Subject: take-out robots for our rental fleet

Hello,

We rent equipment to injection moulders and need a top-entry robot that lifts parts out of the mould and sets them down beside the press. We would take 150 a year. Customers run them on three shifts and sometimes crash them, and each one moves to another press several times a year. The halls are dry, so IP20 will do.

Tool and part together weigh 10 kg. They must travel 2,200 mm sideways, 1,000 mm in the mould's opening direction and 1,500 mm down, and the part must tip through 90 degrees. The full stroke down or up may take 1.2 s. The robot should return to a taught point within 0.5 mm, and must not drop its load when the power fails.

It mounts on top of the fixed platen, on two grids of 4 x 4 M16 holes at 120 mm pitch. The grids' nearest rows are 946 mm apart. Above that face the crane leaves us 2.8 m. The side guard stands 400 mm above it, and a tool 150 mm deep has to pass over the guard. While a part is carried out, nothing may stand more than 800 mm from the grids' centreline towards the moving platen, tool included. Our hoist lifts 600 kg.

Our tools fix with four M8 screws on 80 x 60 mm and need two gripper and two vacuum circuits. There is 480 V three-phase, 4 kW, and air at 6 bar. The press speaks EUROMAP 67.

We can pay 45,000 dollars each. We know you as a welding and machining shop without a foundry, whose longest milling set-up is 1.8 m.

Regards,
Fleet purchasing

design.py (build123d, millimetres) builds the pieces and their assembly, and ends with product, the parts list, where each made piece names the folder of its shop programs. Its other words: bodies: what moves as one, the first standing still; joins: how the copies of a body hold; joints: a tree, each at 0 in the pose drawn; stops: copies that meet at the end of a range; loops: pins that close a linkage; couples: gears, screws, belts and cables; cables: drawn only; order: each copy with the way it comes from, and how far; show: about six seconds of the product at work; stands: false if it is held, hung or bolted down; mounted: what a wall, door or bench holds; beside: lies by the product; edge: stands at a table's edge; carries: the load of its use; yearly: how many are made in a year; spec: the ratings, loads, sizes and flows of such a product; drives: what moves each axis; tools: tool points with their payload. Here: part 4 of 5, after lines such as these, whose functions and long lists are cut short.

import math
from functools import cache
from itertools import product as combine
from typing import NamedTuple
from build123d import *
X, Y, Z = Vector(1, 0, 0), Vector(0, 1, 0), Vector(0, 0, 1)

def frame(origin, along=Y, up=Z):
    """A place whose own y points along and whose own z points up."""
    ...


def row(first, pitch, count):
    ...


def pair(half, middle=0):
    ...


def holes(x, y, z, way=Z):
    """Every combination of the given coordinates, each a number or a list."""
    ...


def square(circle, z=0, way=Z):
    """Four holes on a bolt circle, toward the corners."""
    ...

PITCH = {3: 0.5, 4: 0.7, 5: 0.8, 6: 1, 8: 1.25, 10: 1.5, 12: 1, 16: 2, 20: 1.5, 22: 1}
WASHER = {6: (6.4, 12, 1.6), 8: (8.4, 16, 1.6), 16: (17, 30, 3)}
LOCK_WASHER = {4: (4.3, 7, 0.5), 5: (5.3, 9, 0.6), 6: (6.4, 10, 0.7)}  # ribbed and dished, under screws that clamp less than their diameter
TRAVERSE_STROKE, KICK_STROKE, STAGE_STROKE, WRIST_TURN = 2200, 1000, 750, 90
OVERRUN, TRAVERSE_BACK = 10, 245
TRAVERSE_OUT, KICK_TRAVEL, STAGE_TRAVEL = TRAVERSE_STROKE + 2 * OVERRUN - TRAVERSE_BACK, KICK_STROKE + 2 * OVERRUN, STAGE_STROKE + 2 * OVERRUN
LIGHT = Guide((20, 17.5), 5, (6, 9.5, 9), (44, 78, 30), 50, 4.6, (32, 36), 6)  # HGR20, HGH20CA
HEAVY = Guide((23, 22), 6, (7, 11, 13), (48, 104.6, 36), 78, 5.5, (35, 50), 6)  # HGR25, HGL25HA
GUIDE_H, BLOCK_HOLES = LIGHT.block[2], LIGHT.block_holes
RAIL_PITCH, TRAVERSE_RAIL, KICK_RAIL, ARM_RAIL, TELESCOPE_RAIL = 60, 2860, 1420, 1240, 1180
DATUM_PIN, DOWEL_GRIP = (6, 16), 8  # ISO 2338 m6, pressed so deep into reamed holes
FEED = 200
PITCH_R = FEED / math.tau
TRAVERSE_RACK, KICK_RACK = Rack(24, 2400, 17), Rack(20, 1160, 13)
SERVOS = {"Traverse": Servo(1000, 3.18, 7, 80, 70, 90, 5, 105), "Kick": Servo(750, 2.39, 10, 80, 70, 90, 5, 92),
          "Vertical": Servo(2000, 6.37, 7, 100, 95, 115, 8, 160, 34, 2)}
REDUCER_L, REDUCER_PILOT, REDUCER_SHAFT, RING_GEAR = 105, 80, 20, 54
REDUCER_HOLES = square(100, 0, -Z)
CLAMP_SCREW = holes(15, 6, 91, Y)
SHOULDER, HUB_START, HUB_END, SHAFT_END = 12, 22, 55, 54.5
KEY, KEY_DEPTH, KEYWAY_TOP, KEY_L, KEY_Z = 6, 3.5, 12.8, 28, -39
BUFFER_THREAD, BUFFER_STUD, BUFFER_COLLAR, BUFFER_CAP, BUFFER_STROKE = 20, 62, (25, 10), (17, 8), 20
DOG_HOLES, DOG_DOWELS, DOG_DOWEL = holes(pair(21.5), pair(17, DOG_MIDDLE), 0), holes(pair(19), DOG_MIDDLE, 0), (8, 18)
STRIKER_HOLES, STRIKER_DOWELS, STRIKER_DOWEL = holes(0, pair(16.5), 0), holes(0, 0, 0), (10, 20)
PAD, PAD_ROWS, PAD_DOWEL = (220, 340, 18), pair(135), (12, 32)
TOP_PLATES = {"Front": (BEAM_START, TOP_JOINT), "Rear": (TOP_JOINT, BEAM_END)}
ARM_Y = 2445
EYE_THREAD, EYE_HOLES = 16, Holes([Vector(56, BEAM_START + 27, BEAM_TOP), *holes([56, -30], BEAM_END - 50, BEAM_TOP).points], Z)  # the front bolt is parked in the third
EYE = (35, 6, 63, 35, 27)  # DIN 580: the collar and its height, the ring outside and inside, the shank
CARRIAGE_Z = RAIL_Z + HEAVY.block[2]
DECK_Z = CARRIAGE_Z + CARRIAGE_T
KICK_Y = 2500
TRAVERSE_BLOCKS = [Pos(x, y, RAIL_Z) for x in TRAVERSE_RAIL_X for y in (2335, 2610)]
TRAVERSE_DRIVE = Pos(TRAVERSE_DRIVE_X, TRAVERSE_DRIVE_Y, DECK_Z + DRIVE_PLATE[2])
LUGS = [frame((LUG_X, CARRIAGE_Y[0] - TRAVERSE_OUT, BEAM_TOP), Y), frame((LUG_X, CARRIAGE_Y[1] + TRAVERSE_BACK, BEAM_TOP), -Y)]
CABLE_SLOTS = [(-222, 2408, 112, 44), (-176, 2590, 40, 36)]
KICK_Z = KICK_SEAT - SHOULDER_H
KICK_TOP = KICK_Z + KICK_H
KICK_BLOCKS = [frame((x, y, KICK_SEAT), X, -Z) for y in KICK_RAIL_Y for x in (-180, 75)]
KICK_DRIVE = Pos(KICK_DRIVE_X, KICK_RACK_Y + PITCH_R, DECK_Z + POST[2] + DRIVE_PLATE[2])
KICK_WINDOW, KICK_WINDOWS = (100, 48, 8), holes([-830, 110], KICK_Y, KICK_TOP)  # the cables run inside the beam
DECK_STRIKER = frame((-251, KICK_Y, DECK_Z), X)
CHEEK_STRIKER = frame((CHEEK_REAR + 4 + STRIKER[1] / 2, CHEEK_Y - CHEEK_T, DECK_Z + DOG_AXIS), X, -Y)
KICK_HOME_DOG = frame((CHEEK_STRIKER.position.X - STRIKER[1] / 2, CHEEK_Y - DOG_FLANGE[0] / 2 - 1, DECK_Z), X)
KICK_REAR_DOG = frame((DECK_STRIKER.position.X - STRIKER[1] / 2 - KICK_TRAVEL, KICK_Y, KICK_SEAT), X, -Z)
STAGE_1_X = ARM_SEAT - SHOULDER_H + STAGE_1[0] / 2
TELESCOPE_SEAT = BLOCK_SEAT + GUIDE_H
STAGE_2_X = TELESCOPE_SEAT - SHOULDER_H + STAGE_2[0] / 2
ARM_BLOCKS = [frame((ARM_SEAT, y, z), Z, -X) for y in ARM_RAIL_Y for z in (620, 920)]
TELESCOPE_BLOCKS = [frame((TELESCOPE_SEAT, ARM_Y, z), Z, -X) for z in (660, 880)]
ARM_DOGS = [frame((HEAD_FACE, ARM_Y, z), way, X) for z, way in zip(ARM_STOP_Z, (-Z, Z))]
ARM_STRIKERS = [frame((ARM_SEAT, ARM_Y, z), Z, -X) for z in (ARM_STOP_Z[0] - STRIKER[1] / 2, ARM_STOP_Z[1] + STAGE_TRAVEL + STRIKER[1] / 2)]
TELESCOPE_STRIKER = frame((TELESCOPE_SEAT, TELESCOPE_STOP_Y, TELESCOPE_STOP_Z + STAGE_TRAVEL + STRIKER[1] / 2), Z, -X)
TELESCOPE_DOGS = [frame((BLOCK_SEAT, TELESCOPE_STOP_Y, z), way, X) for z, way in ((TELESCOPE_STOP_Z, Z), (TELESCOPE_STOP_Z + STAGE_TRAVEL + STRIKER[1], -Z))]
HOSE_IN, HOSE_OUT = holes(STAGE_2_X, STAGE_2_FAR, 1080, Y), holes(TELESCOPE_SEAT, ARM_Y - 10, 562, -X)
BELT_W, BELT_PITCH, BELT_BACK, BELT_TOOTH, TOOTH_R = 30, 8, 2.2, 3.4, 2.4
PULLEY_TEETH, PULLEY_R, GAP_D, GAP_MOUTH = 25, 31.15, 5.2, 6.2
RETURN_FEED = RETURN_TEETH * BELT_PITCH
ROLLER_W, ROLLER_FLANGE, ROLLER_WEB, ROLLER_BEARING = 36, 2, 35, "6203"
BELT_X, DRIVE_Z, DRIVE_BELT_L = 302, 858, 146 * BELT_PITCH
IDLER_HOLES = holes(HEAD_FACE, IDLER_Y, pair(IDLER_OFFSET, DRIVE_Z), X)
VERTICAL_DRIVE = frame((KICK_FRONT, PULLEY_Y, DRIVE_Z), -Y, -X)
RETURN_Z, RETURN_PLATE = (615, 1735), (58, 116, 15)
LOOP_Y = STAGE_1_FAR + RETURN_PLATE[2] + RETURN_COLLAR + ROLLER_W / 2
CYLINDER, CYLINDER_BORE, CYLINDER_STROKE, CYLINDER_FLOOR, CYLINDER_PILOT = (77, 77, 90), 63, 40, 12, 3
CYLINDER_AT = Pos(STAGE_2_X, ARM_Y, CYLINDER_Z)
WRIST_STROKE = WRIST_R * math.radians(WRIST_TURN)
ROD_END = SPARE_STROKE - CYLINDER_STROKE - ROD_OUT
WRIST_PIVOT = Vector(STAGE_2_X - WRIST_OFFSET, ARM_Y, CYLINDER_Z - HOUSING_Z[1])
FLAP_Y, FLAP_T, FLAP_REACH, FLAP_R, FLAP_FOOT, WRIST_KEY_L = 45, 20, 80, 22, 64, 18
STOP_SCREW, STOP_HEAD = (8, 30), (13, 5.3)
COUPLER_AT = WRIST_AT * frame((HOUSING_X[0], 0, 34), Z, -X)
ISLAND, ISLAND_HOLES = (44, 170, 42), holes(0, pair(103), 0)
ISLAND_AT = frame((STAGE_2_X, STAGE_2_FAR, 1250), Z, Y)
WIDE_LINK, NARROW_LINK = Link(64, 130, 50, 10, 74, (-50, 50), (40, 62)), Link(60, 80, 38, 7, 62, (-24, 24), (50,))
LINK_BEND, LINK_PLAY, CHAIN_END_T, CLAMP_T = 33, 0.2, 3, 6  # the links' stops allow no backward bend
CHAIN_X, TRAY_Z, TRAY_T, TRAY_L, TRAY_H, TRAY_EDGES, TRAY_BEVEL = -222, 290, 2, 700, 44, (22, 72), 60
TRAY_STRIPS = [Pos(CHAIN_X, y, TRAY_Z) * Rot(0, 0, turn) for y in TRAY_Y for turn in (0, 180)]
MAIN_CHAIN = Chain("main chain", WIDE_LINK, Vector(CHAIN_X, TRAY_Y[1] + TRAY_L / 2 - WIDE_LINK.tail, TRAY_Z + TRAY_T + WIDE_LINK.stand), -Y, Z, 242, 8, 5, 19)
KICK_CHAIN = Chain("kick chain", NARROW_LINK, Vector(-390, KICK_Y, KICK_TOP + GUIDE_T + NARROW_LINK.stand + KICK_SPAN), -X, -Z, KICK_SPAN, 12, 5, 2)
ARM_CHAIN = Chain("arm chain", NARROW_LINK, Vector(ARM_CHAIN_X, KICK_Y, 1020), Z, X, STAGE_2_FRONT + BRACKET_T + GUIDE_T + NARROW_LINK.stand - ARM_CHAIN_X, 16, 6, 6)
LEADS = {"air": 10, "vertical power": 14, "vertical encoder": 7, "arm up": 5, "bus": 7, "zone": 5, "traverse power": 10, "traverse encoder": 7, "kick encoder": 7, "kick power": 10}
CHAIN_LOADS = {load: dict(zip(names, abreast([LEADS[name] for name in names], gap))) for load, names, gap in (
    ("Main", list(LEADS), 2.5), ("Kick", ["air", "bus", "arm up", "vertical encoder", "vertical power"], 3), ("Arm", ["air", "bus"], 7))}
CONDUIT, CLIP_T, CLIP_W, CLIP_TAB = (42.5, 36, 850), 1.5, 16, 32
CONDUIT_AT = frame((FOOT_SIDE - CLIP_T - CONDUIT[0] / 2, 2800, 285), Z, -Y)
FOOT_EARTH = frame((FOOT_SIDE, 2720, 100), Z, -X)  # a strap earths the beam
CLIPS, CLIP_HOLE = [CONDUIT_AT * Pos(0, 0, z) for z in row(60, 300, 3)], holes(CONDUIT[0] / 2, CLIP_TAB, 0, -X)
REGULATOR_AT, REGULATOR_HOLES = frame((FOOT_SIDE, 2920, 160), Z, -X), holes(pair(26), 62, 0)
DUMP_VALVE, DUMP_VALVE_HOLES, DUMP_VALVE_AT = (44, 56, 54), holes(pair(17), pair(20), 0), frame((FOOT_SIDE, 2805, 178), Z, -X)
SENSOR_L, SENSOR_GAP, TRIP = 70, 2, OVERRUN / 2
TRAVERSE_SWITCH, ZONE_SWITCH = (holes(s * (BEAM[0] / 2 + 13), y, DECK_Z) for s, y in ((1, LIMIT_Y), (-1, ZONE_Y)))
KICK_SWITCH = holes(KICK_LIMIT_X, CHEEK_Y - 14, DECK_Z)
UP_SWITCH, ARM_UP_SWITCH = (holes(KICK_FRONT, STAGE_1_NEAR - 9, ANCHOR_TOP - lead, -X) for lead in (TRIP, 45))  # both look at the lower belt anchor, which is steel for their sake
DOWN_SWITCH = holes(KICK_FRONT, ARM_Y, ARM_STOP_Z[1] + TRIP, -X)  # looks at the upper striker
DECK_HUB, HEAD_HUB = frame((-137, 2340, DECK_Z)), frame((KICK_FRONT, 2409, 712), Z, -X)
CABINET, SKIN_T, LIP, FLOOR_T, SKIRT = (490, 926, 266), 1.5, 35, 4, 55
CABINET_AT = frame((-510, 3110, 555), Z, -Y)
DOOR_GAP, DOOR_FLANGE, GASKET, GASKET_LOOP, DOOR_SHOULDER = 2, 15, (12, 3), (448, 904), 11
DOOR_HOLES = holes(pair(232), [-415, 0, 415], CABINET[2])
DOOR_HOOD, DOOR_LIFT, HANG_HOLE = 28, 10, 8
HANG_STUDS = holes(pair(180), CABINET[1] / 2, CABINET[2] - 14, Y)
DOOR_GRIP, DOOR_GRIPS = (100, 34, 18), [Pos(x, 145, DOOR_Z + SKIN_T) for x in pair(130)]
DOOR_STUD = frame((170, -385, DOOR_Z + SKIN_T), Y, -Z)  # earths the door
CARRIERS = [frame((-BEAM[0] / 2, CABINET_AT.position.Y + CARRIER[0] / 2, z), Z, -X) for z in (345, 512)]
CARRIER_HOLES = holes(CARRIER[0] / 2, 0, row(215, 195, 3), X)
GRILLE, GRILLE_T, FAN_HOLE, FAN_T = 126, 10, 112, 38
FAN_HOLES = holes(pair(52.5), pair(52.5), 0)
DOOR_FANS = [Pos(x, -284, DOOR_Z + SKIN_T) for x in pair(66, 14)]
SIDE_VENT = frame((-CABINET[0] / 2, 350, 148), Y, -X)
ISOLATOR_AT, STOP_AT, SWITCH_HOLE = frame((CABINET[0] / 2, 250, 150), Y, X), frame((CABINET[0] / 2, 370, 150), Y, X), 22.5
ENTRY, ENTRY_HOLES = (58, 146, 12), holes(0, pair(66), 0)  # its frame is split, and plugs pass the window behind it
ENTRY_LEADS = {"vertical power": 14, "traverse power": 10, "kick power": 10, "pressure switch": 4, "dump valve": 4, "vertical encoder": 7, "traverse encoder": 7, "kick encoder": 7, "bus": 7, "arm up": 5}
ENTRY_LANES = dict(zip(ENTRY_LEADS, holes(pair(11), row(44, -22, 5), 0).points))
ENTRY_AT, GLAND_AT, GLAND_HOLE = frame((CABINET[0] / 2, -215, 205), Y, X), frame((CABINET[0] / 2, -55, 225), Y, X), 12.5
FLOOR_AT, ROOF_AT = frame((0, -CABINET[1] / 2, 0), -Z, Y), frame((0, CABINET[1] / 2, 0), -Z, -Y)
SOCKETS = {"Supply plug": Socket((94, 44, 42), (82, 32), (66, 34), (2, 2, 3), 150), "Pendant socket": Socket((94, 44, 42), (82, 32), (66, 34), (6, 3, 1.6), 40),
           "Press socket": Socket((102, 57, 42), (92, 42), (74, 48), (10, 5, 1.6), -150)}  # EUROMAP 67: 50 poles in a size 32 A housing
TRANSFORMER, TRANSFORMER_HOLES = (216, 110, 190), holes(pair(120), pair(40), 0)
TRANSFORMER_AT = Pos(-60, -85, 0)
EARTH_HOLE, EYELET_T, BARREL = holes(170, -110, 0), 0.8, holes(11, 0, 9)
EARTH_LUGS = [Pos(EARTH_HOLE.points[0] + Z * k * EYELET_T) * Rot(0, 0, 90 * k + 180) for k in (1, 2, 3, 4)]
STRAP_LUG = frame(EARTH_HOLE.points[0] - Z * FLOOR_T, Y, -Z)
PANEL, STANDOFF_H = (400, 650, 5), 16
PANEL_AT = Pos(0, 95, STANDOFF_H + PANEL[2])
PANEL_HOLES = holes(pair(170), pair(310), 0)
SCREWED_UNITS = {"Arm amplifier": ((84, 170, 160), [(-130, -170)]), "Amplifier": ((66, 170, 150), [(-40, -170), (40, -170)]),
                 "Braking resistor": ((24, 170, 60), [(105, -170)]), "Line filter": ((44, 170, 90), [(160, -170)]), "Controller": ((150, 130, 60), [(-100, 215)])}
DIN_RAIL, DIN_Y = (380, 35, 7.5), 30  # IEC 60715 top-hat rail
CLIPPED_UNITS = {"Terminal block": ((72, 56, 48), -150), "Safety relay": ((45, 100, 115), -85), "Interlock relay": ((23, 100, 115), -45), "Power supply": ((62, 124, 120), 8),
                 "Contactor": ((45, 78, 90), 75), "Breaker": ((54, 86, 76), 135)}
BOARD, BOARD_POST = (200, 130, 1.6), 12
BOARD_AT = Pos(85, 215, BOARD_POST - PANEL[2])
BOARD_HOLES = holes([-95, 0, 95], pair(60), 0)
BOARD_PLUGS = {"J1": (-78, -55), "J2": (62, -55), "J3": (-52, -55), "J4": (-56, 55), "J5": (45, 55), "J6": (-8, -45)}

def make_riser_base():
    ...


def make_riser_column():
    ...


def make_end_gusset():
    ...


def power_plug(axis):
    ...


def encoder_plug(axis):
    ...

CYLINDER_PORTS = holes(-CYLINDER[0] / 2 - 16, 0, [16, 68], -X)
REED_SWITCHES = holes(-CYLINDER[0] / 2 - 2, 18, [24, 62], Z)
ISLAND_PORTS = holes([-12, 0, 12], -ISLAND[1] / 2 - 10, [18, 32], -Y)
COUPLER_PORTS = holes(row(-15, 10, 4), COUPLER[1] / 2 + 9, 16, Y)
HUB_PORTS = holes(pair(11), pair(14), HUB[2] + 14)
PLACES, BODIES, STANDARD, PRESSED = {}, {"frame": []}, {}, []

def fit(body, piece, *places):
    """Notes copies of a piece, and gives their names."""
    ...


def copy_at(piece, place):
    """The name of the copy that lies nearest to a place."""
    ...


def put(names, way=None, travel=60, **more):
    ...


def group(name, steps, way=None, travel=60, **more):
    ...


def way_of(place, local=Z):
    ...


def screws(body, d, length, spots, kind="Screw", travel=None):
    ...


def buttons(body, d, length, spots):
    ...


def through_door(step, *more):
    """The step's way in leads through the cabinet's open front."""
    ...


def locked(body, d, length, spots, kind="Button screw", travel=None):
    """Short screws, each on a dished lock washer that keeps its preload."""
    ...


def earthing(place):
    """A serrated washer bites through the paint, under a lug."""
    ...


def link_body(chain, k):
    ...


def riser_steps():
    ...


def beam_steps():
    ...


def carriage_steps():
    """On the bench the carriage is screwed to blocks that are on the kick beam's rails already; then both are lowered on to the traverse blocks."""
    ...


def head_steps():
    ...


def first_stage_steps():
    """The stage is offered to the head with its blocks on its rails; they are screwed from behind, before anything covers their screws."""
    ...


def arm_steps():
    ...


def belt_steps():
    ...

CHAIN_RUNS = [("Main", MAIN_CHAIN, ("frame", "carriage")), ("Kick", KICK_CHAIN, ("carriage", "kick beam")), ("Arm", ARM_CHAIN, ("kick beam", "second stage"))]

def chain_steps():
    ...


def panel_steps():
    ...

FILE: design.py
def cabinet_steps():
    floor, inside = CABINET_AT * FLOOR_AT, lambda place: place * frame((0, 0, -SKIN_T), Y, -Z)
    transformer, vent, entry = floor * TRANSFORMER_AT, CABINET_AT * SIDE_VENT, CABINET_AT * ENTRY_AT
    posts, gland = PANEL_HOLES.at(CABINET_AT * PANEL_AT), CABINET_AT * GLAND_AT
    roof = [put(fit("frame", "Cabinet roof", CABINET_AT * ROOF_AT)), put(fit("frame", "Door stud", *HANG_STUDS.at(CABINET_AT).places), -Z, 15)]
    box = [put(fit("frame", "Cabinet shell", CABINET_AT)), put(fit("frame", "Cabinet floor", floor), -Z), *group("roof", roof, Z),
           *[through_door(put(fit("frame", "Clinch nut", *[place for place in DOOR_HOLES.behind(SKIN_T).at(CABINET_AT).places if s * (place.position - CABINET_AT.position).X > 0]), Y, 10),
                          X * -s * LIP) for s in (-1, 1)], put(fit("frame", "Clinch nut", *TRANSFORMER_HOLES.behind(FLOOR_T).at(transformer).places), -Z, 10),
           put(fit("frame", "Standoff M6", *posts.raised(-STANDOFF_H - PANEL[2]).places), Y, 20)]
    for name, plug in SOCKETS.items():
        box += [put(fit("frame", name, floor * plug.place), -Z), buttons("frame", 4, 8, plug.holes.raised(4).at(floor * plug.place))]
    box += [put(fit("frame", "Grille", vent), -X), *[through_door(step, X * LIP) for step in locked("frame", 4, 8, FAN_HOLES.at(inside(vent)))],
            put(fit("frame", "Cable entry", entry), X), *[through_door(step, X * -LIP) for step in locked("frame", 4, 8, ENTRY_HOLES.at(inside(entry)))],
            put(fit("frame", "Cable gland", gland), X, 15), through_door(put(fit("frame", "Gland nut", inside(gland)), -X, 15), X * -LIP),
            put(fit("frame", "Transformer", transformer), path=[[0, 0, 60], [0, -300, 0]]), *map(through_door, locked("frame", 6, 16, TRANSFORMER_HOLES.raised(4).at(transformer), "Screw", 60)),
            through_door(put(fit("frame", "Lock washer", *EARTH_HOLE.at(floor).places), Z)), *[through_door(put(fit("frame", "Earth lug", floor * place), Z)) for place in EARTH_LUGS],
            through_door(buttons("frame", 5, 16, EARTH_HOLE.raised((len(EARTH_LUGS) + 1) * EYELET_T).at(floor)), Z * LIP),
            put(fit("frame", "Earth lug", floor * STRAP_LUG), -Z, 15), put(fit("frame", "Nut M5", floor * STRAP_LUG * Pos(0, 0, EYELET_T)), -Z, 15)]
    mounts = CARRIER_HOLES.raised(SKIN_T).on(CARRIERS)
    steps = [*group("cabinet", box, -X, 700), put(fit("frame", "Washer M6", *mounts.places), mounts.way, 300), *locked("frame", 6, 12, mounts.raised(WASHER[6][2]), "Screw", 300),
             *group("panel", panel_steps(), -Y, 300), *locked("frame", 6, 12, posts, "Screw", 300)]
    for head, contacts, place in (("Switch handle", "Main switch", ISOLATOR_AT), ("Stop button", "Stop contacts", STOP_AT)):
        steps += [put(fit("frame", head, CABINET_AT * place), X, 20), put(fit("frame", contacts, inside(CABINET_AT * place)), path=[[-90, 0, 0], [0, -200, 0]])]
    fans, stud = [CABINET_AT * place for place in DOOR_FANS], CABINET_AT * DOOR_STUD
    door = [put(fit("frame", "Cabinet door", CABINET_AT)), put(fit("frame", "Earth stud", stud), -Y, 15), *earthing(stud * Pos(0, 0, SKIN_T)),
            put(fit("frame", "Nut M5", stud * Pos(0, 0, SKIN_T + 2 * EYELET_T)), Y, 15), put(fit("frame", "Door seal", CABINET_AT), Y), put(fit("frame", "Grille", *fans), -Y),
            put(fit("frame", "Door grip", *[CABINET_AT * place for place in DOOR_GRIPS]), -Y, 30),
            put(fit("frame", "Fan", *map(inside, fans)), Y), screws("frame", 4, 45, FAN_HOLES.raised(FAN_T).on([inside(place) for place in fans]))]
    return [*steps, *group("door", door, path=[[0, 0, DOOR_LIFT - 3], [0, -80, 0]]), put(fit("frame", "Door screw", *DOOR_HOLES.raised(DOOR_GAP + SKIN_T).at(CABINET_AT).places), -Y, 20)]


ORDER = [*riser_steps(), *beam_steps(), *cabinet_steps(), *carriage_steps(), *head_steps(), *first_stage_steps(), *belt_steps(), *arm_steps(), *chain_steps()]


# Cables
POWER, SIGNAL, AIR, DC, EARTH, SAFETY = "#f0741a plastic", "black plastic", "#26282b plastic", "#2a6fc9 plastic", "#8fb61e plastic", "dark grey plastic"


def via(body, *stops):
    """Stops along a cable: a point, then the way on from it."""
    return [[body, list(Vector(point)), list(Vector(way).normalized())] for point, way in zip(stops[::2], stops[1::2])]


def cable(d, finish, *stretches):
    return {"d": d, "finish": finish, "through": sum(stretches, [])}


def spot(place, point):
    return Plane(place).from_local_coords(Vector(point))


def lane(chain, bodies, offset):
    """Through both brackets and every link, at a distance from the chain's middle."""
    side, tail = chain.axis * offset, chain.along * chain.link.tail
    middles = [via(link_body(chain, k), spot(place, (0, chain.link.pitch / 2, 0)) + side, way_of(place, Y)) for k, place in enumerate(chain.places)]
    return via(bodies[0], chain.start - tail + side, chain.along) + sum(middles, []) + via(bodies[1], chain.end - tail + side, -chain.along)


def terminal(name, x=0, y=0, copy=0):
    """A terminal on the front of a unit on the back panel, and the way out of it."""
    size, middle = (SCREWED_UNITS[name][0], SCREWED_UNITS[name][1][copy]) if name in SCREWED_UNITS else (CLIPPED_UNITS[name][0], (CLIPPED_UNITS[name][1], DIN_Y))
    return spot(CABINET_AT * PANEL_AT, (middle[0] + x, middle[1] + y, size[2] + 8 * ("mplifier" in name))), -Y


def board_plug(name):
    return spot(CABINET_AT * PANEL_AT * BOARD_AT, (*BOARD_PLUGS[name], 12)), -Y


def on_floor(place, point):
    return spot(CABINET_AT * FLOOR_AT * place, point), Z


def wire(d, finish, start, end, level=215):
    """Rises from one terminal to a level in front of the units, crosses, and drops on to the other."""
    lift = lambda point, way: Vector((point + way * 5 * d).X, CABINET_AT.position.Y - level, (point + way * 5 * d).Z)
    a, b = lift(*start), lift(*end)
    step = (b - a).normalized() * min(5 * d, (b - a).length / 2)
    crossing = [a + step, step] + [b - step, step] * ((b - a).length > 11 * d)
    return cable(d, finish, via("frame", *start, *crossing, end[0], -end[1]))


def round_the_wall(diameters, bore):
    """Where leads lie that follow each other round the inside of a conduit."""
    spots, angle = [], 0
    for d in diameters:
        r = (bore - d - 1) / 2
        angle += math.degrees(math.asin(d / 2 / r)) + 2
        spots.append(Vector(r, 0).rotate(Axis.Z, angle + 170))
        angle += math.degrees(math.asin(d / 2 / r)) + 2
    return spots


LOOM = [name for name in LEADS if name in ENTRY_LEADS]
LOOM_LANES = dict(zip(LOOM, round_the_wall([LEADS[name] for name in LOOM], CONDUIT[1])))
LOOM_LANES |= {name: Vector(-8, s * (CONDUIT[0] / 2 + CLIP_T + LEADS[name] / 2)) for name, s in (("air", -1), ("zone", 1))}  # tied to its outside


def trunk(name, finish, start, *onward, joins=0):
    """Along the conduit, which it joins so far from its rear end, and through the main chain."""
    (offset, d), along = CHAIN_LOADS["Main"][name], lambda z: spot(CONDUIT_AT, LOOM_LANES[name] + Z * z)
    loom = via("frame", along(joins - 5), -Y, along(CONDUIT[2] + 5), -Y, (CHAIN_X - offset, MAIN_CHAIN.start.Y + WIDE_LINK.tail + 40, MAIN_CHAIN.start.Z), -Y)
    return cable(d, finish, start, loom, lane(MAIN_CHAIN, ("frame", "carriage"), offset), *onward)


def from_cabinet(name, start):
    d, (mouth, way) = (LEADS | ENTRY_LEADS)[name], (ENTRY_AT * Pos(ENTRY_LANES[name]), ENTRY[2]) if name in ENTRY_LANES else (GLAND_AT, 22)
    gland = (CABINET_AT * mouth).position
    return wire(d, SIGNAL, start, (gland - X * 10, -X), 222)["through"] + via("frame", gland + X * (way + 4), X)


def up_through_deck(name, slot):
    x, y = CHAIN_X - CHAIN_LOADS["Main"][name][0], CABLE_SLOTS[slot][1]
    return via("carriage", (x, y - 42, MAIN_CHAIN.end.Z), Y, (x, y, CARRIAGE_Z + 3), Z, (x, y, DECK_Z + 15), Z)


def into_motor(axis, body, place, plug):
    at = place * Pos(0, 0, REDUCER_L)
    return via(body, spot(at, plug(axis) - X * 15), way_of(at, X), spot(at, plug(axis)), way_of(at, X))


def along_kick_beam(name, arch=False):
    """Up the mast, through the kick chain, and forward inside the beam, where the leads lie in two tiers. The stiff motor lead arches over the mast's head."""
    offset = -CHAIN_LOADS["Kick"][name][0]
    y, inside, top, tier = KICK_Y + offset, KICK_Y + 0.65 * offset, KICK_CHAIN.start.Z, list(CHAIN_LOADS["Kick"]).index(name) % 2 * 12
    rear, front = KICK_WINDOWS.points
    rise = ((-182, y - 15, top - 20), Z, (-228, y, top + 32), -X) if arch else ((-235 + offset / 2, y - 25, top - 35), (-1, 1, 1.4))
    return (via("carriage", (-215 + offset, 2415, top - 190), Z, *rise) + lane(KICK_CHAIN, ("carriage", "kick beam"), -offset)
            + via("kick beam", (rear.X + tier, inside, KICK_TOP - 3), (1, 0, -0.7), (rear.X + 260, inside, KICK_Z + 24 + tier), X, (front.X - 130, inside, KICK_Z + 24 + tier), X,
                  (front.X - tier, inside, KICK_TOP), Z))


def down_the_arm(name):
    offset = CHAIN_LOADS["Arm"][name][0]
    y, port = KICK_Y + offset, spot(ISLAND_AT, (math.copysign(11, offset), ISLAND[1] / 2 + 10, 25))
    return lane(ARM_CHAIN, ("kick beam", "second stage"), offset) + via("second stage", (ARM_CHAIN.end.X, y, port.Z + 150), -Z, port, -Z)


def hose(d, finish, start, shift, *onward):
    """From the valve island, down inside the second stage and out over the wrist. shift: its place in the bundle."""
    (u, v), inlet, outlet = shift, HOSE_IN.points[0], HOSE_OUT.points[0]
    return cable(d, finish, via("second stage", start, -Z, inlet + (u, 0, v), -Y, (STAGE_2_X + u, ARM_Y + 8 - v, inlet.Z - 40), -Z, (STAGE_2_X + v, ARM_Y + u, outlet.Z + 30), -Z,
                                outlet + (0, u, -v), -X, outlet + (v - 17, u, -15), (-0.4, 0, -1),
                                (TELESCOPE_SEAT - 30 + v, ARM_Y + 1.5 * u, outlet.Z - 45), (-0.6, 0, -1), *onward))


def tail(piece, switch_hole):
    """Where the lead leaves a switch."""
    place = min(PLACES[piece], key=lambda known: (known.position - switch_hole.points[0]).length)
    return spot(place, Z * SENSOR_L)


DECK_PORTS, HEAD_PORTS = HUB_PORTS.at(DECK_HUB).points, HUB_PORTS.at(HEAD_HUB).points
REGULATOR_OUT, PRESSURE_SWITCH = spot(REGULATOR_AT, (43, 18, 34)), spot(REGULATOR_AT, (0, 74, 36))
DUMP_IN, DUMP_OUT, DUMP_COIL = (spot(DUMP_VALVE_AT, (x, y, DUMP_VALVE[2] - 20)) for x, y in ((-34, 0), (34, 0), (0, DUMP_VALVE[1] / 2)))
TRAVERSE_TAIL, KICK_TAIL, UP_TAIL, DOWN_TAIL = (tail("Sensor", hole) for hole in (TRAVERSE_SWITCH, KICK_SWITCH, UP_SWITCH, DOWN_SWITCH))
ZONE_TAIL, ARM_UP_TAIL = (tail("Safety sensor", hole) for hole in (ZONE_SWITCH, ARM_UP_SWITCH))
FIELD_CABLES = [
    cable(LEADS["air"], AIR, via("frame", REGULATOR_OUT, -Y, DUMP_IN, -Y)),
    trunk("air", AIR, via("frame", DUMP_OUT, -Y), up_through_deck("air", 0), along_kick_beam("air"), down_the_arm("air"), joins=200),
    trunk("vertical power", POWER, from_cabinet("vertical power", terminal("Arm amplifier", 0, -62)), up_through_deck("vertical power", 0), along_kick_beam("vertical power", arch=True),
          via("kick beam", (95, 2465, 960), (-0.2, -0.4, 1), (35, 2385, 1020), (-0.6, -1, 0)), into_motor("Vertical", "kick beam", VERTICAL_DRIVE, power_plug)),
    trunk("vertical encoder", SIGNAL, from_cabinet("vertical encoder", terminal("Arm amplifier", 0, 0)), up_through_deck("vertical encoder", 0), along_kick_beam("vertical encoder"),
          via("kick beam", (75, 2480, 940), (-0.4, -0.3, 1), (-5, 2395, 995), (-0.8, -1, 0)), into_motor("Vertical", "kick beam", VERTICAL_DRIVE, encoder_plug)),
    trunk("arm up", SAFETY, from_cabinet("arm up", terminal("Interlock relay", 0, -25)), up_through_deck("arm up", 0), along_kick_beam("arm up"),
          via("kick beam", (120, 2455, 835), -Y, (135, 2385, 760), -Z, (150, 2373, 680), -Z, ARM_UP_TAIL, X)),
    trunk("zone", SIGNAL, from_cabinet("zone", terminal("Interlock relay", 0, -12)) + via("frame", (-175, 2800, 440), (0.2, -1, -0.9)), up_through_deck("zone", 0),
          via("carriage", (-185, 2350, 720), (0.5, -1, 0), ZONE_TAIL + (-12, 14, 50), (0.6, -0.7, -1), ZONE_TAIL, -Z), joins=230),
    trunk("bus", SIGNAL, from_cabinet("bus", terminal("Controller", 60, -50)), up_through_deck("bus", 0), via("carriage", (-190, 2385, 715), (1, -0.6, 0), DECK_PORTS[1], -Z)),
    trunk("traverse power", POWER, from_cabinet("traverse power", terminal("Amplifier", 0, -62)), up_through_deck("traverse power", 0),
          via("carriage", (-175, 2340, 770), (0.1, -1, 0.5), (-150, 2220, 812), (0.5, -1, 0)), into_motor("Traverse", "carriage", TRAVERSE_DRIVE, power_plug)),
    trunk("traverse encoder", SIGNAL, from_cabinet("traverse encoder", terminal("Amplifier", 0, 0)), up_through_deck("traverse encoder", 0),
          via("carriage", (-165, 2355, 795), (0.1, -1, 0.7), (-135, 2220, 848), (0.5, -1, 0)), into_motor("Traverse", "carriage", TRAVERSE_DRIVE, encoder_plug)),
    trunk("kick encoder", SIGNAL, from_cabinet("kick encoder", terminal("Amplifier", 0, 0, 1)), up_through_deck("kick encoder", 1),
          via("carriage", (-175, 2598, 860), (0.3, 0, 1)), into_motor("Kick", "carriage", KICK_DRIVE, encoder_plug)),
    trunk("kick power", POWER, from_cabinet("kick power", terminal("Amplifier", 0, -62, 1)), up_through_deck("kick power", 1),
          via("carriage", (-160, 2598, 830), (0.3, 0, 1)), into_motor("Kick", "carriage", KICK_DRIVE, power_plug)),
    cable(LEADS["bus"], SIGNAL, via("carriage", DECK_PORTS[3], Z), along_kick_beam("bus"), via("kick beam", (108, 2455, 850), -Y, (112, 2405, 780), -Z, HEAD_PORTS[1], X)),
    cable(LEADS["bus"], SIGNAL, via("kick beam", HEAD_PORTS[0], -X, (95, 2392, 770), Z, (140, 2470, 890), (0.6, 0.6, 1)), down_the_arm("bus")),
    cable(4, SIGNAL, via("carriage", TRAVERSE_TAIL, Z, TRAVERSE_TAIL + (-4, 60, 30), (-0.4, 1, 0), (0, 2300, 675), -X, DECK_PORTS[2] + (25, -3, 22), -X, DECK_PORTS[2], -Z)),
    cable(4, SIGNAL, via("carriage", KICK_TAIL, -Z, KICK_TAIL + (-20, -7, -13), (-1, -0.4, 0), (-172, 2420, CARRIAGE_Z), Z, (-172, 2370, 685), -Y, DECK_PORTS[0], -Z)),
    cable(4, SIGNAL, via("kick beam", UP_TAIL, -X, (162, 2395, 690), Y, HEAD_PORTS[2], X)),
    cable(4, SIGNAL, via("kick beam", DOWN_TAIL, -X, (146, 2428, 860), -Z, (146, 2420, HEAD_PORTS[3].Z + 30), -Z, HEAD_PORTS[3], X)),
    cable(4, SIGNAL, from_cabinet("pressure switch", terminal("Controller", 45, -50)), via("frame", (-165, 2915, 330), (1, 0, -1), PRESSURE_SWITCH, -Z)),
    cable(4, SAFETY, from_cabinet("dump valve", terminal("Safety relay", -12, -25)), via("frame", (-190, 2850, 270), (0.5, -1, -1), DUMP_COIL + (-12, 6, 24), (1, -0.5, -1), DUMP_COIL, -Z)),
]
BUNDLE, VALVES = [(7.5 * math.cos(a), 7.5 * math.sin(a)) for a in row(0, math.tau / 6, 6)], ISLAND_PORTS.at(ISLAND_AT).points
FIELD_CABLES += [hose(6, AIR, VALVES[k], BUNDLE[k], port + Z * 70, -Z, port, -Z) for k, port in zip((0, 5, 4, 3), sorted(COUPLER_PORTS.at(COUPLER_AT).points, key=lambda p: -p.Y))]
FIELD_CABLES += [hose(6, AIR, VALVES[k], BUNDLE[k], port + (-20, y, 24), -Z, port, X) for k, y, port in zip((1, 2), (12, 0), CYLINDER_PORTS.at(CYLINDER_AT).points)]
FIELD_CABLES += [hose(3, SIGNAL, spot(ISLAND_AT, (x, -ISLAND[1] / 2, 9)), (x / 4, 0), p + (-6, x / 2, 22), -Z, p, -Z) for x, p in zip(pair(6), REED_SWITCHES.at(CYLINDER_AT).points)]

ISOLATOR, STOP = (lambda y, place=place, depth=depth: (spot(CABINET_AT * place, (0, y, -SKIN_T - depth)), -X) for place, depth in ((ISOLATOR_AT, 62), (STOP_AT, 44)))
PIN = lambda name, x: on_floor(SOCKETS[name].place, (x, 0, -14))
WINDING = lambda x: on_floor(TRANSFORMER_AT, (x, 0, TRANSFORMER[2]))
EARTHS = [on_floor(place, BARREL.points[0]) for place in EARTH_LUGS]
STRAP_START, STRAP_END = spot(CABINET_AT * FLOOR_AT * STRAP_LUG, BARREL.points[0]), spot(FOOT_EARTH * Pos(0, 0, EYELET_T), BARREL.points[0])
CABINET_WIRES = [
    wire(9, SIGNAL, PIN("Supply plug", 12), ISOLATOR(-20), 218), wire(9, SIGNAL, ISOLATOR(20), terminal("Breaker", 0, 22), 165), wire(9, SIGNAL, terminal("Breaker", 0, -22), terminal("Line filter", 0, 60), 160),
    wire(9, SIGNAL, terminal("Line filter", 0, -60), WINDING(50), 165), wire(10, SIGNAL, WINDING(0), terminal("Contactor", 0, 20), 222), wire(6, SIGNAL, WINDING(-40), terminal("Power supply", -15, -22), 215),
    *[wire(8, SIGNAL, terminal("Contactor", x, -20), terminal(name, 0, 60, copy), 215) for x, name, copy in ((-14, "Arm amplifier", 0), (0, "Amplifier", 0), (14, "Amplifier", 1))],
    wire(6, SIGNAL, terminal("Arm amplifier", 0, -38), terminal("Braking resistor", 0, -38), 212),
    *[wire(6, POWER, terminal(a, 5, 48), terminal("Amplifier", -5, 48, j), 218) for a, j in (("Arm amplifier", 0), ("Amplifier", 1))],  # the DC link
    wire(4, EARTH, EARTHS[0], PIN("Supply plug", -20), 150), wire(4, EARTH, EARTHS[1], (PANEL_HOLES.at(CABINET_AT * PANEL_AT).points[2] - Y * (6 + LOCK_WASHER[6][2]), -Y), 70),
    wire(4, EARTH, EARTHS[2], WINDING(65), 120), wire(4, EARTH, EARTHS[3], (spot(CABINET_AT * DOOR_STUD * Pos(0, 0, SKIN_T + EYELET_T), BARREL.points[0]), Y), 190),
    cable(4, EARTH, via("frame", STRAP_START, -Z, (STRAP_START.X + 40, 2990, 48), X, (-245, 2980, 48), (1, -0.4, 0), (-195, 2790, 70), (0.2, -1, 0.2), STRAP_END - X * 30, X, STRAP_END, X)),
    wire(3, "red plastic", WINDING(-60), terminal("Controller", -45, -50), 222), wire(3, "red plastic", PIN("Pendant socket", -20), terminal("Safety relay", -6, -17), 200),
    wire(5, DC, terminal("Power supply", 15, 22), terminal("Terminal block", 28, 12), 175), wire(4, DC, terminal("Terminal block", -28, 12), terminal("Controller", -60, -50), 110),
    wire(4, DC, terminal("Terminal block", 28, -12), terminal("Safety relay", 0, -8), 160), wire(4, DC, terminal("Terminal block", 0, 12), board_plug("J1"), 165),
    *[wire(2, finish, terminal("Terminal block", x + side, -12), (spot(CABINET_AT * place, (side, 58, -SKIN_T - FAN_T)), Y), 205)
      for x, place in zip((-28, -14), DOOR_FANS) for side, finish in ((-2, "red plastic"), (2, SIGNAL))],
    wire(4, "red plastic", STOP(0), terminal("Safety relay", 0, 25), 185), wire(4, "red plastic", terminal("Safety relay", 0, 10), terminal("Contactor", -14, 0), 165),
    wire(4, "red plastic", terminal("Contactor", 14, 0), terminal("Safety relay", 12, 10), 172), wire(4, "red plastic", terminal("Safety relay", -12, 25), terminal("Controller", -30, -50), 180),
    *[wire(4, "red plastic", terminal("Safety relay", x, -25), terminal(name, -5, 5, copy), 205) for x, name, copy in ((0, "Arm amplifier", 0), (7, "Amplifier", 0), (14, "Amplifier", 1))],  # safe torque off
    wire(7, SIGNAL, PIN("Press socket", -24), terminal("Safety relay", 6, -17), 208),  # both ways: the press's stop and gates, and the robot's stop
    wire(4, DC, terminal("Terminal block", 14, -12), terminal("Interlock relay", 0, 0), 168), wire(4, "red plastic", terminal("Interlock relay", 0, 25), terminal("Controller", -15, -50), 178),
    wire(4, "red plastic", PIN("Press socket", -10), terminal("Interlock relay", 0, 12), 214),  # mould area free
    wire(5, "green plastic", terminal("Controller", 0, -50), terminal("Arm amplifier", 5, 33), 210),
    *[wire(5, "green plastic", terminal(a, 5, 23, i), terminal("Amplifier", -5, 28, j), 205) for a, i, j in (("Arm amplifier", 0, 0), ("Amplifier", 0, 1))],
    wire(7, SIGNAL, PIN("Pendant socket", 0), terminal("Controller", 25, -50), 224), wire(9, SIGNAL, terminal("Controller", 60, 0), board_plug("J2"), 130),
    wire(4, DC, board_plug("J6"), terminal("Safety relay", 6, 17), 175), wire(4, DC, board_plug("J3"), terminal("Arm amplifier", 6, -50), 200),
    wire(8, SIGNAL, board_plug("J4"), PIN("Press socket", 6), 200), wire(9, SIGNAL, board_plug("J5"), PIN("Press socket", 22), 218),
]

# Joints
def slide(name, on, moves, at, axis, low, high):
    return {"name": name, "type": "slide", "on": on, "moves": moves, "at": list(at), "axis": list(axis), "range": [low, high]}


def hinge(name, on, at, axis, **more):
    return {"name": name, "type": "hinge", "on": on, "moves": name, "at": list(at), "axis": list(axis), **more}


JOINTS = [slide("traverse", "frame", "carriage", TRAVERSE_BLOCKS[0].position, -Y, -TRAVERSE_BACK, TRAVERSE_OUT),
          slide("kick", "carriage", "kick beam", KICK_BLOCKS[0].position, X, 0, KICK_TRAVEL),
          slide("vertical", "kick beam", "first stage", ARM_BLOCKS[0].position, -Z, 0, STAGE_TRAVEL),
          slide("telescope", "first stage", "second stage", TELESCOPE_BLOCKS[0].position, -Z, 0, STAGE_TRAVEL),
          hinge("wrist", "second stage", WRIST_PIVOT, -Y, range=[0, WRIST_TURN]),
          slide("wrist piston", "second stage", "wrist piston", CYLINDER_AT.position, Z, 0, WRIST_STROKE),
          *[hinge(name, "kick beam", (BELT_X, p.Y, p.Z), X) for name, p in zip(("lower idler", "upper idler"), IDLER_HOLES.points)],
          *[hinge(name, "first stage", (STAGE_1_X, LOOP_Y, z), Y) for name, z in zip(("lower pulley", "upper pulley"), RETURN_Z)]]
STOPS = [{"joint": joint, "at": at, "between": [copy_at("Buffer", place), "Carriage-1" if striker is None else copy_at("Striker", striker)]} for joint, at, place, striker in [
    ("traverse", TRAVERSE_OUT, LUGS[0], None), ("traverse", -TRAVERSE_BACK, LUGS[1], None), ("kick", 0, KICK_HOME_DOG, CHEEK_STRIKER), ("kick", KICK_TRAVEL, KICK_REAR_DOG, DECK_STRIKER),
    ("vertical", 0, ARM_DOGS[0], ARM_STRIKERS[0]), ("vertical", STAGE_TRAVEL, ARM_DOGS[1], ARM_STRIKERS[1]),
    ("telescope", STAGE_TRAVEL, TELESCOPE_DOGS[0], TELESCOPE_STRIKER), ("telescope", 0, TELESCOPE_DOGS[1], TELESCOPE_STRIKER)]]
STOPS += [{"joint": "wrist", "at": at, "between": ["Tool plate-1", f"Stop screw-{k + 1}"]} for k, at in enumerate((0, WRIST_TURN))]
COUPLES, DRIVES = [], []
for axis, body, place in (("Traverse", "carriage", TRAVERSE_DRIVE), ("Kick", "carriage", KICK_DRIVE), ("Vertical", "kick beam", VERTICAL_DRIVE)):
    name, servo = axis.lower(), SERVOS[axis]
    force = round(0.95 * servo.torque * servo.ratio / PITCH_R * 1000)
    JOINTS += [hinge(f"{name} output", body, place.position, way_of(place)), hinge(f"{name} rotor", body, (place * Pos(0, 0, REDUCER_L)).position, way_of(place))]
    COUPLES += [{"follows": f"{name} rotor", "drive": f"{name} output", "ratio": servo.ratio, "between": [f"{axis} sun-1", f"{axis} carrier-1"], "unit": True}]
    DRIVES += [{"joint": name, "by": [f"{axis} motor-1", f"{axis} rotor-1"], "rated": force, "peak": servo.overload * force, "speed": round(3000 / 60 / servo.ratio * FEED), "brake": bool(servo.brake)}]
DRIVES += [{"joint": "wrist", "by": ["Wrist cylinder-1", "Wrist piston-1"], "rated": 38, "peak": 43, "speed": 120}]  # at 6 bar
COUPLES[:0] = [{"follows": "traverse output", "drive": "traverse", "ratio": 360 / FEED, "between": ["Pinion-1", "Traverse rack-1"]},
               {"follows": "kick output", "drive": "kick", "ratio": 360 / FEED, "between": ["Pinion-2", "Kick rack-1"]},
               {"follows": "lower idler", "drive": "vertical", "between": ["Idler-1", "Drive belt run-1"], "friction": True},
               {"follows": "upper idler", "drive": "vertical", "between": ["Idler-2", "Drive belt run-1"], "friction": True},
               # The drive pulley winds itself along the open belt, whose ends are clamped to the first stage
               {"follows": "vertical output", "drive": "vertical", "ratio": -360 / (PULLEY_TEETH * BELT_PITCH), "between": ["Drive pulley-1", "Drive belt run-1"], "belt": "Drive belt wrap-1"},
               # One run of the loop is gripped by the head, so it turns the return pulleys as the first stage moves; the other run tows the second stage as far again
               {"follows": "lower pulley", "drive": "vertical", "ratio": 360 / RETURN_FEED, "between": ["Return pulley-1", "Belt grip-1"], "belt": "Loop belt-1"},
               {"follows": "upper pulley", "drive": "lower pulley", "ratio": 1, "between": ["Return pulley-2", "Return pulley-1"], "belt": "Loop belt-1"},
               {"follows": "telescope", "drive": "upper pulley", "ratio": RETURN_FEED / 360, "between": ["Belt grip-2", "Return pulley-2"], "belt": "Loop belt-1"},
               {"follows": "wrist piston", "drive": "wrist", "ratio": WRIST_STROKE / WRIST_TURN, "between": ["Wrist rack-1", "Wrist shaft-1"]}]

# Each chain is a row of links that bend one way only, pinned to a bracket at each end.
# By axis: the chain, the bodies at its ends, the travel that rolls it on by one link, and the pin that closes its loop
CHAINS = {"traverse": (MAIN_CHAIN, "frame", "carriage", 2 * WIDE_LINK.pitch, 3),
          "kick": (KICK_CHAIN, "carriage", "kick beam", -2 * NARROW_LINK.pitch, 0),
          "vertical": (ARM_CHAIN, "kick beam", "second stage", -NARROW_LINK.pitch, len(ARM_CHAIN.places))}
LOOPS, PIN_JOINTS = [], {}
for chain, on, to, _, closing in CHAINS.values():
    pins, bends = [place.position for place in chain.places] + [chain.end], chain.bends() + [0]
    bodies = [on, *[link_body(chain, k) for k in range(len(pins) - 1)], to]
    for k in [*range(closing), *range(len(pins) - 1, closing, -1)]:
        carrier, link, axis = (bodies[k], bodies[k + 1], chain.axis) if k < closing else (bodies[k + 1], bodies[k], -chain.axis)
        JOINTS.append(hinge(link, carrier, pins[k], axis, range=[-bends[k] - {on: 0, to: 1}.get(carrier, LINK_PLAY), LINK_BEND - bends[k]], limp=True))
        PIN_JOINTS[chain.name, k] = link
    LOOPS.append({"between": bodies[closing:closing + 2], "at": list(pins[closing]), "axis": list(chain.axis)})


def stroke(joint, start, end, seconds):
    """Runs an axis between two positions, counted in links of its chain, which rolls along link by link."""
    chain, _, _, travel, _ = CHAINS[joint]
    sense, rest, steps = (1 if end > start else -1), chain.bends(), []
    for count in range(start + sense, end + sense, sense):
        now, last = (chain.bends(round(math.copysign(n, travel))) for n in (count, count - sense))
        move = {PIN_JOINTS[chain.name, k]: round(b - rest[k], 4) for k, (a, b) in enumerate(zip(last, now)) if abs(a - b) > 1e-6 and (chain.name, k) in PIN_JOINTS}
        steps.append({"move": {joint: count * abs(travel), **move}, "seconds": round(seconds / abs(end - start), 3), "steady": True})
    return steps


# One take-out cycle: down into the mould, grip, strip, up, back, out along the beam, tip the part and set it down
SHOW = [{"move": {"wrist": WRIST_TURN}, "seconds": 0.5}, *stroke("kick", 0, 8, 0.9), *stroke("vertical", 0, 12, 0.7), *stroke("kick", 8, 6, 0.3), *stroke("kick", 6, 8, 0.3),
        *stroke("vertical", 12, 0, 0.7), *stroke("kick", 8, 0, 0.9), *stroke("traverse", 0, 15, 1.5), {"move": {"wrist": 0}, "seconds": 0.6}, *stroke("vertical", 0, 8, 0.5), *stroke("vertical", 8, 0, 0.5)]

# Pieces
GREY, ORANGE, BLACK = "#c3c5c4 paint", "#f57f17 paint", "#1c1c1e paint"
STEEL, SHEET, PLATE, SECTION = "mild steel S235", "steel DC01", "aluminium 6061-T6", "aluminium 6063-T6"
MADE = {
    (STEEL, GREY): ["Riser base", "Riser column", "Riser pad", "End gusset", "Side gusset", "Beam", "Front top plate", "Rear top plate", "Girder", "Girder nose", "Girder end", "Foot column",
                    "Foot cheek", "Foot plate", "Beam flange", "Cabinet carrier", "Lifting lug", "End plate", "Buffer lug", "Trough", "Mast", "Mast foot", "Mast shelf", "Cabinet floor"],
    (SHEET, GREY): ["Cabinet shell", "Cabinet roof", "Cabinet door", "Kick cover", "Pinion guard"],
    (SHEET, ORANGE): ["Tray strip", "Chain guide", "Belt guard"],
    (STEEL, BLACK): ["Hanger"],
    (STEEL, "zinc steel"): ["Flag", "Zone cam", "Belt anchor", "Belt cover", "Buffer block", "Striker", "Jack block"],
    ("phosphor bronze", "phosphor bronze"): ["Rack sleeve"],
    ("aluminium 5052-H32", GREY): ["Chain bracket"],
    ("aluminium 5052-H32", "aluminium"): ["Back panel"],
    ("aluminium 7075-T6", "aluminium"): ["Flap cheek"],
    (SECTION, GREY): ["Kick beam"],
    (SECTION, "#d6d8d8 paint"): ["First stage", "Second stage"],
    (PLATE, "aluminium"): ["Carriage", "Drive plate", "Drive post", "Chain post", "Idler", "Bearing plate", "Belt grip", "Belt post", "Tow block",
                           "Pulley plate", "Wrist adapter", "Wrist housing", "Bearing lid", "Tool plate"],
    (PLATE, "#2e3033 paint"): ["Head plate", "Head cheek"],
    ("steel C45", "blackened steel"): ["Pinion", "Pulley hub", "Shaft spacer", "End washer", "Idler axle", "Return axle", "Axle cap", "Axle ring", "Bearing spacer"],
    ("alloy steel 42CrMo4", "blackened steel"): ["Wrist shaft", "Wrist rack"],
    ("ABS", "#f57f17 plastic"): ["End rim"],
    ("FR4", "green plastic"): ["Relay board"],
}


def threads(spots, d, depth, male=False):
    return [{"male": male, "d": d, "pitch": PITCH[d], "from": list(p), "to": list(p - spots.way * depth)} for p in spots.points]


def bought(name, material, finish, grams, *tapped):
    return {"bought": name, "material": material, "finish": finish, "grams": grams, **({"threads": sum(tapped, [])} if tapped else {})}


PIECES = {name: {"folder": name.lower().replace(" ", "_"), "material": material, "finish": finish} for (material, finish), names in MADE.items() for name in names}
PIECES["Cabinet shell"]["inside"] = GREY
PIECES |= {name: {"bought": size, "finish": "blackened steel"} for name, size in STANDARD.items()}

PIECES |= {name: {"bought": size} for name, size in {
    **{f"Washer M{d}": f"ISO7089 M{d}" for d in WASHER}, "Nut M5": "ISO4032 M5", "Lock nut M5": "ISO7040 M5", "Nut M8": "ISO4035 M8", "Nut M12": "ISO4035 M12x1", "Nut M16": "ISO4032 M16",
    "Earth stud": "STUD M5x10", "Door stud": "STUD M5x10", "Tray stud": "STUD M5x18", "Stop screw": "ISO4017 M{}x{}".format(*STOP_SCREW), "Cable gland": "GLAND M12", "Gland nut": "ISO4035 M12x1.5",
    "Clinch nut": "CLINCH M6", "Standoff M3": f"STANDOFF M3x{BOARD_POST}", "Standoff M6": f"STANDOFF M6x{STANDOFF_H}",
    **{"Dowel {}x{}".format(*size): "ISO2338 {}x{}".format(*size) for size in (DATUM_PIN, DOG_DOWEL, STRIKER_DOWEL, PAD_DOWEL)},
    **{f"{side} ring {size}": f"BEARING {size}" for side in ("Inner", "Outer") for size in (ROLLER_BEARING, "6205")}}.items()}
for d, (bore, outside, t) in LOCK_WASHER.items():
    PIECES[f"Lock washer M{d}"] = bought(f"ribbed disc-spring lock washer M{d}, {bore} x {outside} x {t}", "spring steel", "blackened steel", round(0.006 * (outside ** 2 - bore ** 2) * t, 2))
for name, size, weight, length in (("Traverse", 25, 3.21, TRAVERSE_RAIL), ("Kick", 20, 2.21, KICK_RAIL), ("Arm", 20, 2.21, ARM_RAIL), ("Telescope", 20, 2.21, TELESCOPE_RAIL)):
    PIECES[f"{name} rail"] = bought(f"profile rail HGR{size} x {length}, hardened and ground", "bearing steel 100Cr6", "#6c7074 paint", round(weight * length))
for name, (side, length, _) in (("Traverse", TRAVERSE_RACK), ("Kick", KICK_RACK)):
    PIECES[f"{name} rack"] = bought(f"helical rack module 2, {side} x {side} x {length}, hardened and ground", "steel C45", "steel", round(0.0068 * side ** 2 * length))
for axis, servo in SERVOS.items():
    scale_up = servo.flange ** 2 * servo.length / 1000
    name = f"AC servo motor {servo.watts} W 220 V 3000 rpm, {servo.flange} mm flange, IP65, 17-bit absolute encoder" + ", 24 V brake 12 N m" * bool(servo.brake)
    PIECES[f"{axis} motor"] = bought(name, PLATE, BLACK, round(1.1 * scale_up))
    PIECES[f"{axis} winding"] = bought(name, "copper", "copper", round(1.8 * scale_up))
    PIECES[f"{axis} rotor"] = bought(name, "steel C45", "steel", round(0.95 * scale_up))
    PIECES[f"{axis} encoder"] = bought(name, "PA6-GF30", "black plastic", 90)
    if servo.brake:
        PIECES[f"{axis} brake"] = bought(name, STEEL, "zinc steel", 1000)
    name = f"planetary reducer size 90, {servo.ratio}:1, 20 mm keyed shaft, lip sealed"
    PIECES[f"{axis} reducer"] = bought(name, PLATE, "aluminium", 2000, threads(REDUCER_HOLES, 6, 12), threads(square(servo.circle, REDUCER_L), servo.screw, 18))
    PIECES[f"{axis} carrier"] = bought(name, "case-hardening steel 16MnCr5", "steel", 650, threads(holes(0, 0, -SHAFT_END, -Z), 6, 16))
    PIECES[f"{axis} sun"] = bought(name, "case-hardening steel 16MnCr5", "steel", 270, threads(CLAMP_SCREW.raised(-6.75), 5, 16))
for size, link, grams in (("Wide", WIDE_LINK, 80), ("Narrow", NARROW_LINK, 40)):
    name = f"energy chain {link.height} x {link.width}, pitch {link.pitch}, self-supporting, without backward bend"
    PIECES[f"{size} chain link"] = bought(name + ", link", "PA6-GF30", "black plastic", grams)
    PIECES[f"{size} chain start"] = bought(name + ", bracket with pins", "PA6-GF30", "black plastic" if link is WIDE_LINK else "light grey plastic", round(1.4 * grams))
    PIECES[f"{size} chain end"] = bought(name + ", bracket with eyes", "PA6-GF30", "black plastic", round(1.4 * grams))
for load, _, _ in CHAIN_RUNS:
    PIECES[f"{load} cable clamp"] = bought(f"split strain-relief clip for a chain bracket, {len(CHAIN_LOADS[load])} cables", "PA6-GF30", "black plastic", 5 * len(CHAIN_LOADS[load]))
DRIVE_BELT, LOOP_BELT = "matched pair of toothed belts HTD 8M x 15 with high-flex steel cords, open length", "matched pair of steel-corded toothed belts HTD 8M x 15, endless"
AIR_CYLINDER = f"compact air cylinder, bore {CYLINDER_BORE}, stroke {CYLINDER_STROKE}, 10 bar, with two reed switches and two flow-control elbows with pilot-operated check valves"
BIG_BEARING = "ball bearing 6907-2RS C3"
NECK, NECK_SEAT = threads(holes(0, 0, 0), 22, 14, True), threads(holes(0, 0, 0, -Z), 22, 15)
MAIN_SWITCH = "main switch with lockable rotary handle, 22 mm, 3 poles, 690 V 25 A"
SWITCH_SIZES = {"Main switch": (60, 70, 62), "Stop contacts": (32, 44, 44)}
PIECES |= {
    "Guide block": bought("linear ball guide block HGH20CA, preloaded, with wipers", "bearing steel 100Cr6", "steel", 330, threads(BLOCK_HOLES, LIGHT.screw, LIGHT.thread)),
    "Traverse block": bought("linear ball guide block HGL25HA, long, 42 kN, preloaded, with wipers", "bearing steel 100Cr6", "steel", 570, threads(HEAVY.block_holes, HEAVY.screw, HEAVY.thread)),
    "Buffer": bought(f"hydraulic emergency shock absorber M20 x 1.5 with stop collar, stroke {BUFFER_STROKE}, 320 J", "steel C45", "blackened steel", 170, threads(holes(0, 0, 0), BUFFER_THREAD, BUFFER_STUD, True)),
    "Eye bolt": bought("lifting eye bolt DIN 580 M16, 700 kg", "steel C45", "zinc steel", 300, threads(holes(0, 0, 0), EYE_THREAD, EYE[4], True)),
    "Foot bolt": bought("hexagon flange bolt DIN 6921 M16 x 35, 10.9", "bolt steel 23MnB4", "zinc steel", 110),
    "Key 28": bought(f"parallel key DIN 6885 A 6 x 6 x {KEY_L}", "steel C45", "steel", 8),
    "Key 18": bought(f"parallel key DIN 6885 A 6 x 6 x {WRIST_KEY_L}", "steel C45", "steel", 5),
    "Inner ring 6907": bought(BIG_BEARING, "bearing steel 100Cr6", "steel", 28),
    "Outer ring 6907": bought(BIG_BEARING, "bearing steel 100Cr6", "steel", 50),
    "Drive pulley": bought("toothed pulley HTD 25-8M-30 without flanges, bore 40 H7", "steel C45", "blackened steel", 370),
    "Return pulley": bought("toothed idler pulley HTD 24-8M-30 with flanges, bored for two 6203", PLATE, "aluminium", 140),
    "Drive belt run": bought(DRIVE_BELT, "TPU", "white plastic", 215),
    "Drive belt wrap": bought(DRIVE_BELT, "TPU", "white plastic", 35),
    "Loop belt": bought(LOOP_BELT, "TPU", "white plastic", 470),
    "Conduit": bought("slit corrugated conduit, nominal width 36", "PA6 V0", "black plastic", 170),
    "Conduit clip": bought("P-clip for conduit of nominal width 36", "steel DC01", "zinc steel", 30),
    "Inlet grommet": bought("hose grommet 22 for a 26 mm hole in a 7 mm wall", "rubber EPDM", "black rubber", 4),
    "Outlet grommet": bought("hose grommet 22 for a 26 mm hole in an 8 mm wall", "rubber EPDM", "black rubber", 4),
    "Window grommet": bought("edge grommet for a 100 x 48 window in a 6 mm wall", "rubber EPDM", "black rubber", 9),
    "Lock washer": bought("serrated lock washer DIN 6798 A M5", "spring steel", "zinc steel", 0.3),
    "Earth lug": bought("crimped earth ring terminal M5, 4 mm2, bent up", "copper", "zinc steel", 2),
    "Wrist cylinder": bought(AIR_CYLINDER, SECTION, "aluminium", 850),
    "Wrist piston": bought(AIR_CYLINDER, "steel C45", "chrome", 240, threads(holes(0, 0, ROD_END, -Z), 10, 18)),
    "Valve island": bought("valve island with fieldbus node and four inputs, 24 V 8 W: wrist valve, two grip valves and two vacuum ejectors that keep their position without current, vacuum switches", PLATE, "dark grey plastic", 750),
    "Tool coupler": bought("four-way push-in coupling block, 6 mm", PLATE, "black plastic", 90),
    "Filter regulator": bought("air filter regulator G1/4, 10 bar, with shut-off valve, gauge and pressure switch", "aluminium A380", "dark grey paint", 480),
    "Dump valve": bought("monitored solenoid dump valve G1/4 with soft start and silencer, 10 bar, 24 V 3 W", "aluminium A380", "dark grey paint", 350),
    "Sensor": bought("inductive switch M12 x 1, 24 V PNP, 4 mm", "brass C360", "chrome", 30, threads(holes(0, 0, SENSOR_L), 12, SENSOR_L, True)),
    "Safety sensor": bought("inductive safety switch M12 x 1, 24 V, 4 mm, two monitored outputs", "brass C360", "chrome", 35, threads(holes(0, 0, SENSOR_L), 12, SENSOR_L, True)),
    "Distributor": bought("fieldbus distributor with input node IP67, 24 V 3 A: M12 trunk in and out for bus and supply, two M12 sensor ports", "PBT-GF30", "black plastic", 120),
    "Door grip": bought("snap-in recessed grip for a 100 x 34 opening", "ABS V0", "light grey plastic", 22),
    "Door screw": bought("shouldered cover screw M6 with a hexagon socket", "steel C45", "blackened steel", 26, threads(holes(0, 0, -SKIN_T - DOOR_GAP), 6, 12 - SKIN_T - DOOR_GAP, True)),
    "Door seal": bought("self-adhesive foam seal 12 x 3", "foam", "black rubber", 15),
    "Grille": bought("louvred filter grille 126 x 126, IP54", "ABS V0", "black plastic", 110, threads(FAN_HOLES.behind(0), 4, GRILLE_T - 2)),
    "Fan": bought("axial fan 120 x 38, 24 V 6 W", "PBT-GF30 V0", "black plastic", 260),
    "Cable entry": bought("split cable entry with ten strain-relief grommets", "PA6-GF30 V0", "black plastic", 60, threads(ENTRY_HOLES.behind(0), 4, ENTRY[2] - 2)),
    "Supply plug": bought("heavy-duty keyed inlet, 3 poles and earth, 500 V 16 A", "aluminium A380", "dark grey paint", 240),
    "Press socket": bought("heavy-duty keyed socket for the press interface EUROMAP 67, 50 poles, 24 V 6 A", "aluminium A380", "dark grey paint", 330),
    "Pendant socket": bought("heavy-duty keyed socket for the teach pendant, 24 V 2 A", "aluminium A380", "dark grey paint", 240),
    "Switch handle": bought(MAIN_SWITCH, "PA6-GF30 V0", "red plastic", 60, NECK),
    "Main switch": bought(MAIN_SWITCH, "PA6-GF30 V0", "dark grey plastic", 220, NECK_SEAT),
    "Stop button": bought("emergency stop mushroom head, 22 mm", "PA6-GF30 V0", "red plastic", 40, NECK),
    "Stop contacts": bought("emergency stop switch block, two channels, 24 V 3 A", "PA6-GF30 V0", "dark grey plastic", 50, NECK_SEAT),
    "Transformer": bought("three-phase autotransformer 480 V to 220 V, 4 kVA, with thermal cut-out", STEEL, "#6b4a2b paint", 16000),
    "Arm amplifier": bought("servo amplifier 2 kW 220 V, 12 A rated, 36 A peak, safe torque off, dynamic brake, DC link terminals", "PC-ABS V0", "dark grey plastic", 2200),
    "Amplifier": bought("servo amplifier 1 kW 220 V, 6 A rated, 18 A peak, safe torque off, dynamic brake, DC link terminals", "PC-ABS V0", "dark grey plastic", 1500),
    "Braking resistor": bought("braking resistor 40 ohm 200 W with thermal switch", SECTION, "aluminium", 500),
    "Line filter": bought("line filter, 3 phases, 520 V 16 A", STEEL, "zinc steel", 800),
    "Controller": bought("robot motion controller 24 V 15 W with I/O and servo bus", STEEL, "#27408b paint", 800),
    "DIN rail": bought("DIN rail 35 x 7.5", STEEL, "zinc steel", 130),
    "Terminal block": bought("fused terminal block row, 24 V 4 A", "PA6 V0", "light grey plastic", 160),
    "Safety relay": bought("safety relay with contactor feedback, three two-channel inputs, four instant and four delayed contacts, 24 V 4 W", "PA6 V0", "yellow plastic", 350),
    "Interlock relay": bought("safety logic relay, two two-channel inputs, two force-guided contacts, 24 V 2 W", "PA6 V0", "yellow plastic", 180),
    "Power supply": bought("power supply 220 V to 24 V 10 A", "PC V0", "aluminium", 800),
    "Contactor": bought("contactor, 3 poles and a mirror contact, 690 V 18 A, 24 V coil", "PA6-GF30 V0", "dark grey plastic", 380),
    "Breaker": bought("circuit breaker, 3 poles, 480 V 6 A, D curve", "PA6-GF30 V0", "white plastic", 340),
}

WELDS = [("Riser column-1", "Riser base-1"), ("Riser pad-1", "Riser column-1"),
         *[(name, other) for name in BODIES["frame"] if "gusset" in name for other in ("Riser base-1", "Riser column-1")],
         ("Foot column-1", "Foot plate-1"), ("Girder-1", "Foot column-1"), ("Girder nose-1", "Girder-1"), ("Girder end-1", "Girder-1"), ("Beam-1", "Girder-1"),
         *[(f"Foot cheek-{k}", other) for k in (1, 2) for other in ("Foot plate-1", "Foot column-1", "Girder-1")], ("Lifting lug-1", "Cabinet carrier-2"),
         *[(f"{end} top plate-1", other) for k, end in enumerate(TOP_PLATES) for other in ("Beam-1", f"Buffer lug-{k + 1}")], ("Front top plate-1", "Rear top plate-1"),
         ("Beam flange-1", "Beam-1"), ("Beam flange-2", "Beam-1"), ("Cabinet carrier-1", "Girder-1"), ("Cabinet carrier-2", "Beam-1"),
         ("Mast-1", "Mast foot-1"), ("Mast shelf-1", "Mast-1"), ("Cabinet floor-1", "Cabinet shell-1"), ("Cabinet roof-1", "Cabinet shell-1")]  # MIG fillets; TIG on the cabinet
PRESSED += [*[(f"Clinch nut-{k}", "Cabinet shell-1" if k <= 6 else "Cabinet floor-1") for k in range(1, 11)],
            *[(f"Standoff {size}-{k}", sheet) for size, sheet, spots in (("M6", "Cabinet shell-1", PANEL_HOLES), ("M3", "Back panel-1", BOARD_HOLES)) for k in range(1, len(spots.points) + 1)],
            *[(f"Outer ring {ROLLER_BEARING}-{2 * k + j}", name) for k, name in enumerate(("Return pulley-1", "Return pulley-2", "Idler-1", "Idler-2")) for j in (1, 2)],
            ("Inner ring 6205-1", "Wrist shaft-1"), ("Inner ring 6205-2", "Wrist shaft-1"), ("Inner ring 6907-1", "Pulley hub-1"), ("Drive pulley-1", "Pulley hub-1"),
            ("Rack sleeve-1", "Wrist housing-1"), ("Door stud-1", "Cabinet roof-1"), ("Door stud-2", "Cabinet roof-1"), ("Earth stud-1", "Cabinet door-1"), *[(f"Tray stud-{k + 1}", f"Tray strip-{k // 2 + 1}") for k in range(2 * len(TRAY_STRIPS))]]
JOINS = [*[[*names, "weld"] for names in WELDS], *[[*names, "press"] for names in PRESSED], *[[f"{axis} sun-1", f"{axis} rotor-1", "clamp"] for axis in SERVOS],
         *[[f"{name}-1", "DIN rail-1", "snap"] for name in CLIPPED_UNITS], ["Door seal-1", "Cabinet door-1", "glue"],
         *[["Drive belt run-1", f"Belt cover-{k}", "clamp"] for k in (1, 2)],
         *[["Conduit-1", f"Conduit clip-{k + 1}", "clamp"] for k in range(len(CLIPS))], *[[f"Door grip-{k}", "Cabinet door-1", "snap"] for k in (1, 2)],
         *[[f"{side} grommet-1", "Second stage-1", "snap"] for side in ("Inlet", "Outlet")],
         *[[f"Window grommet-{k}", "Kick beam-1", "snap"] for k in (1, 2)],
         *[[f"{load} cable clamp-{k + 1}", f"{size} chain {end}-{n}", "clamp"] for load, size, n in (("Main", "Wide", 1), ("Kick", "Narrow", 1), ("Arm", "Narrow", 2)) for k, end in enumerate(("start", "end"))]]

if __name__ == "__main__":
    assembly = Compound(children=[
        PLACES["Riser base"][0] * make_riser_base(),  # Riser base-1
        PLACES["Riser column"][0] * make_riser_column(),  # Riser column-1
        *[place * make_end_gusset() for place in PLACES["End gusset"]],  # End gusset
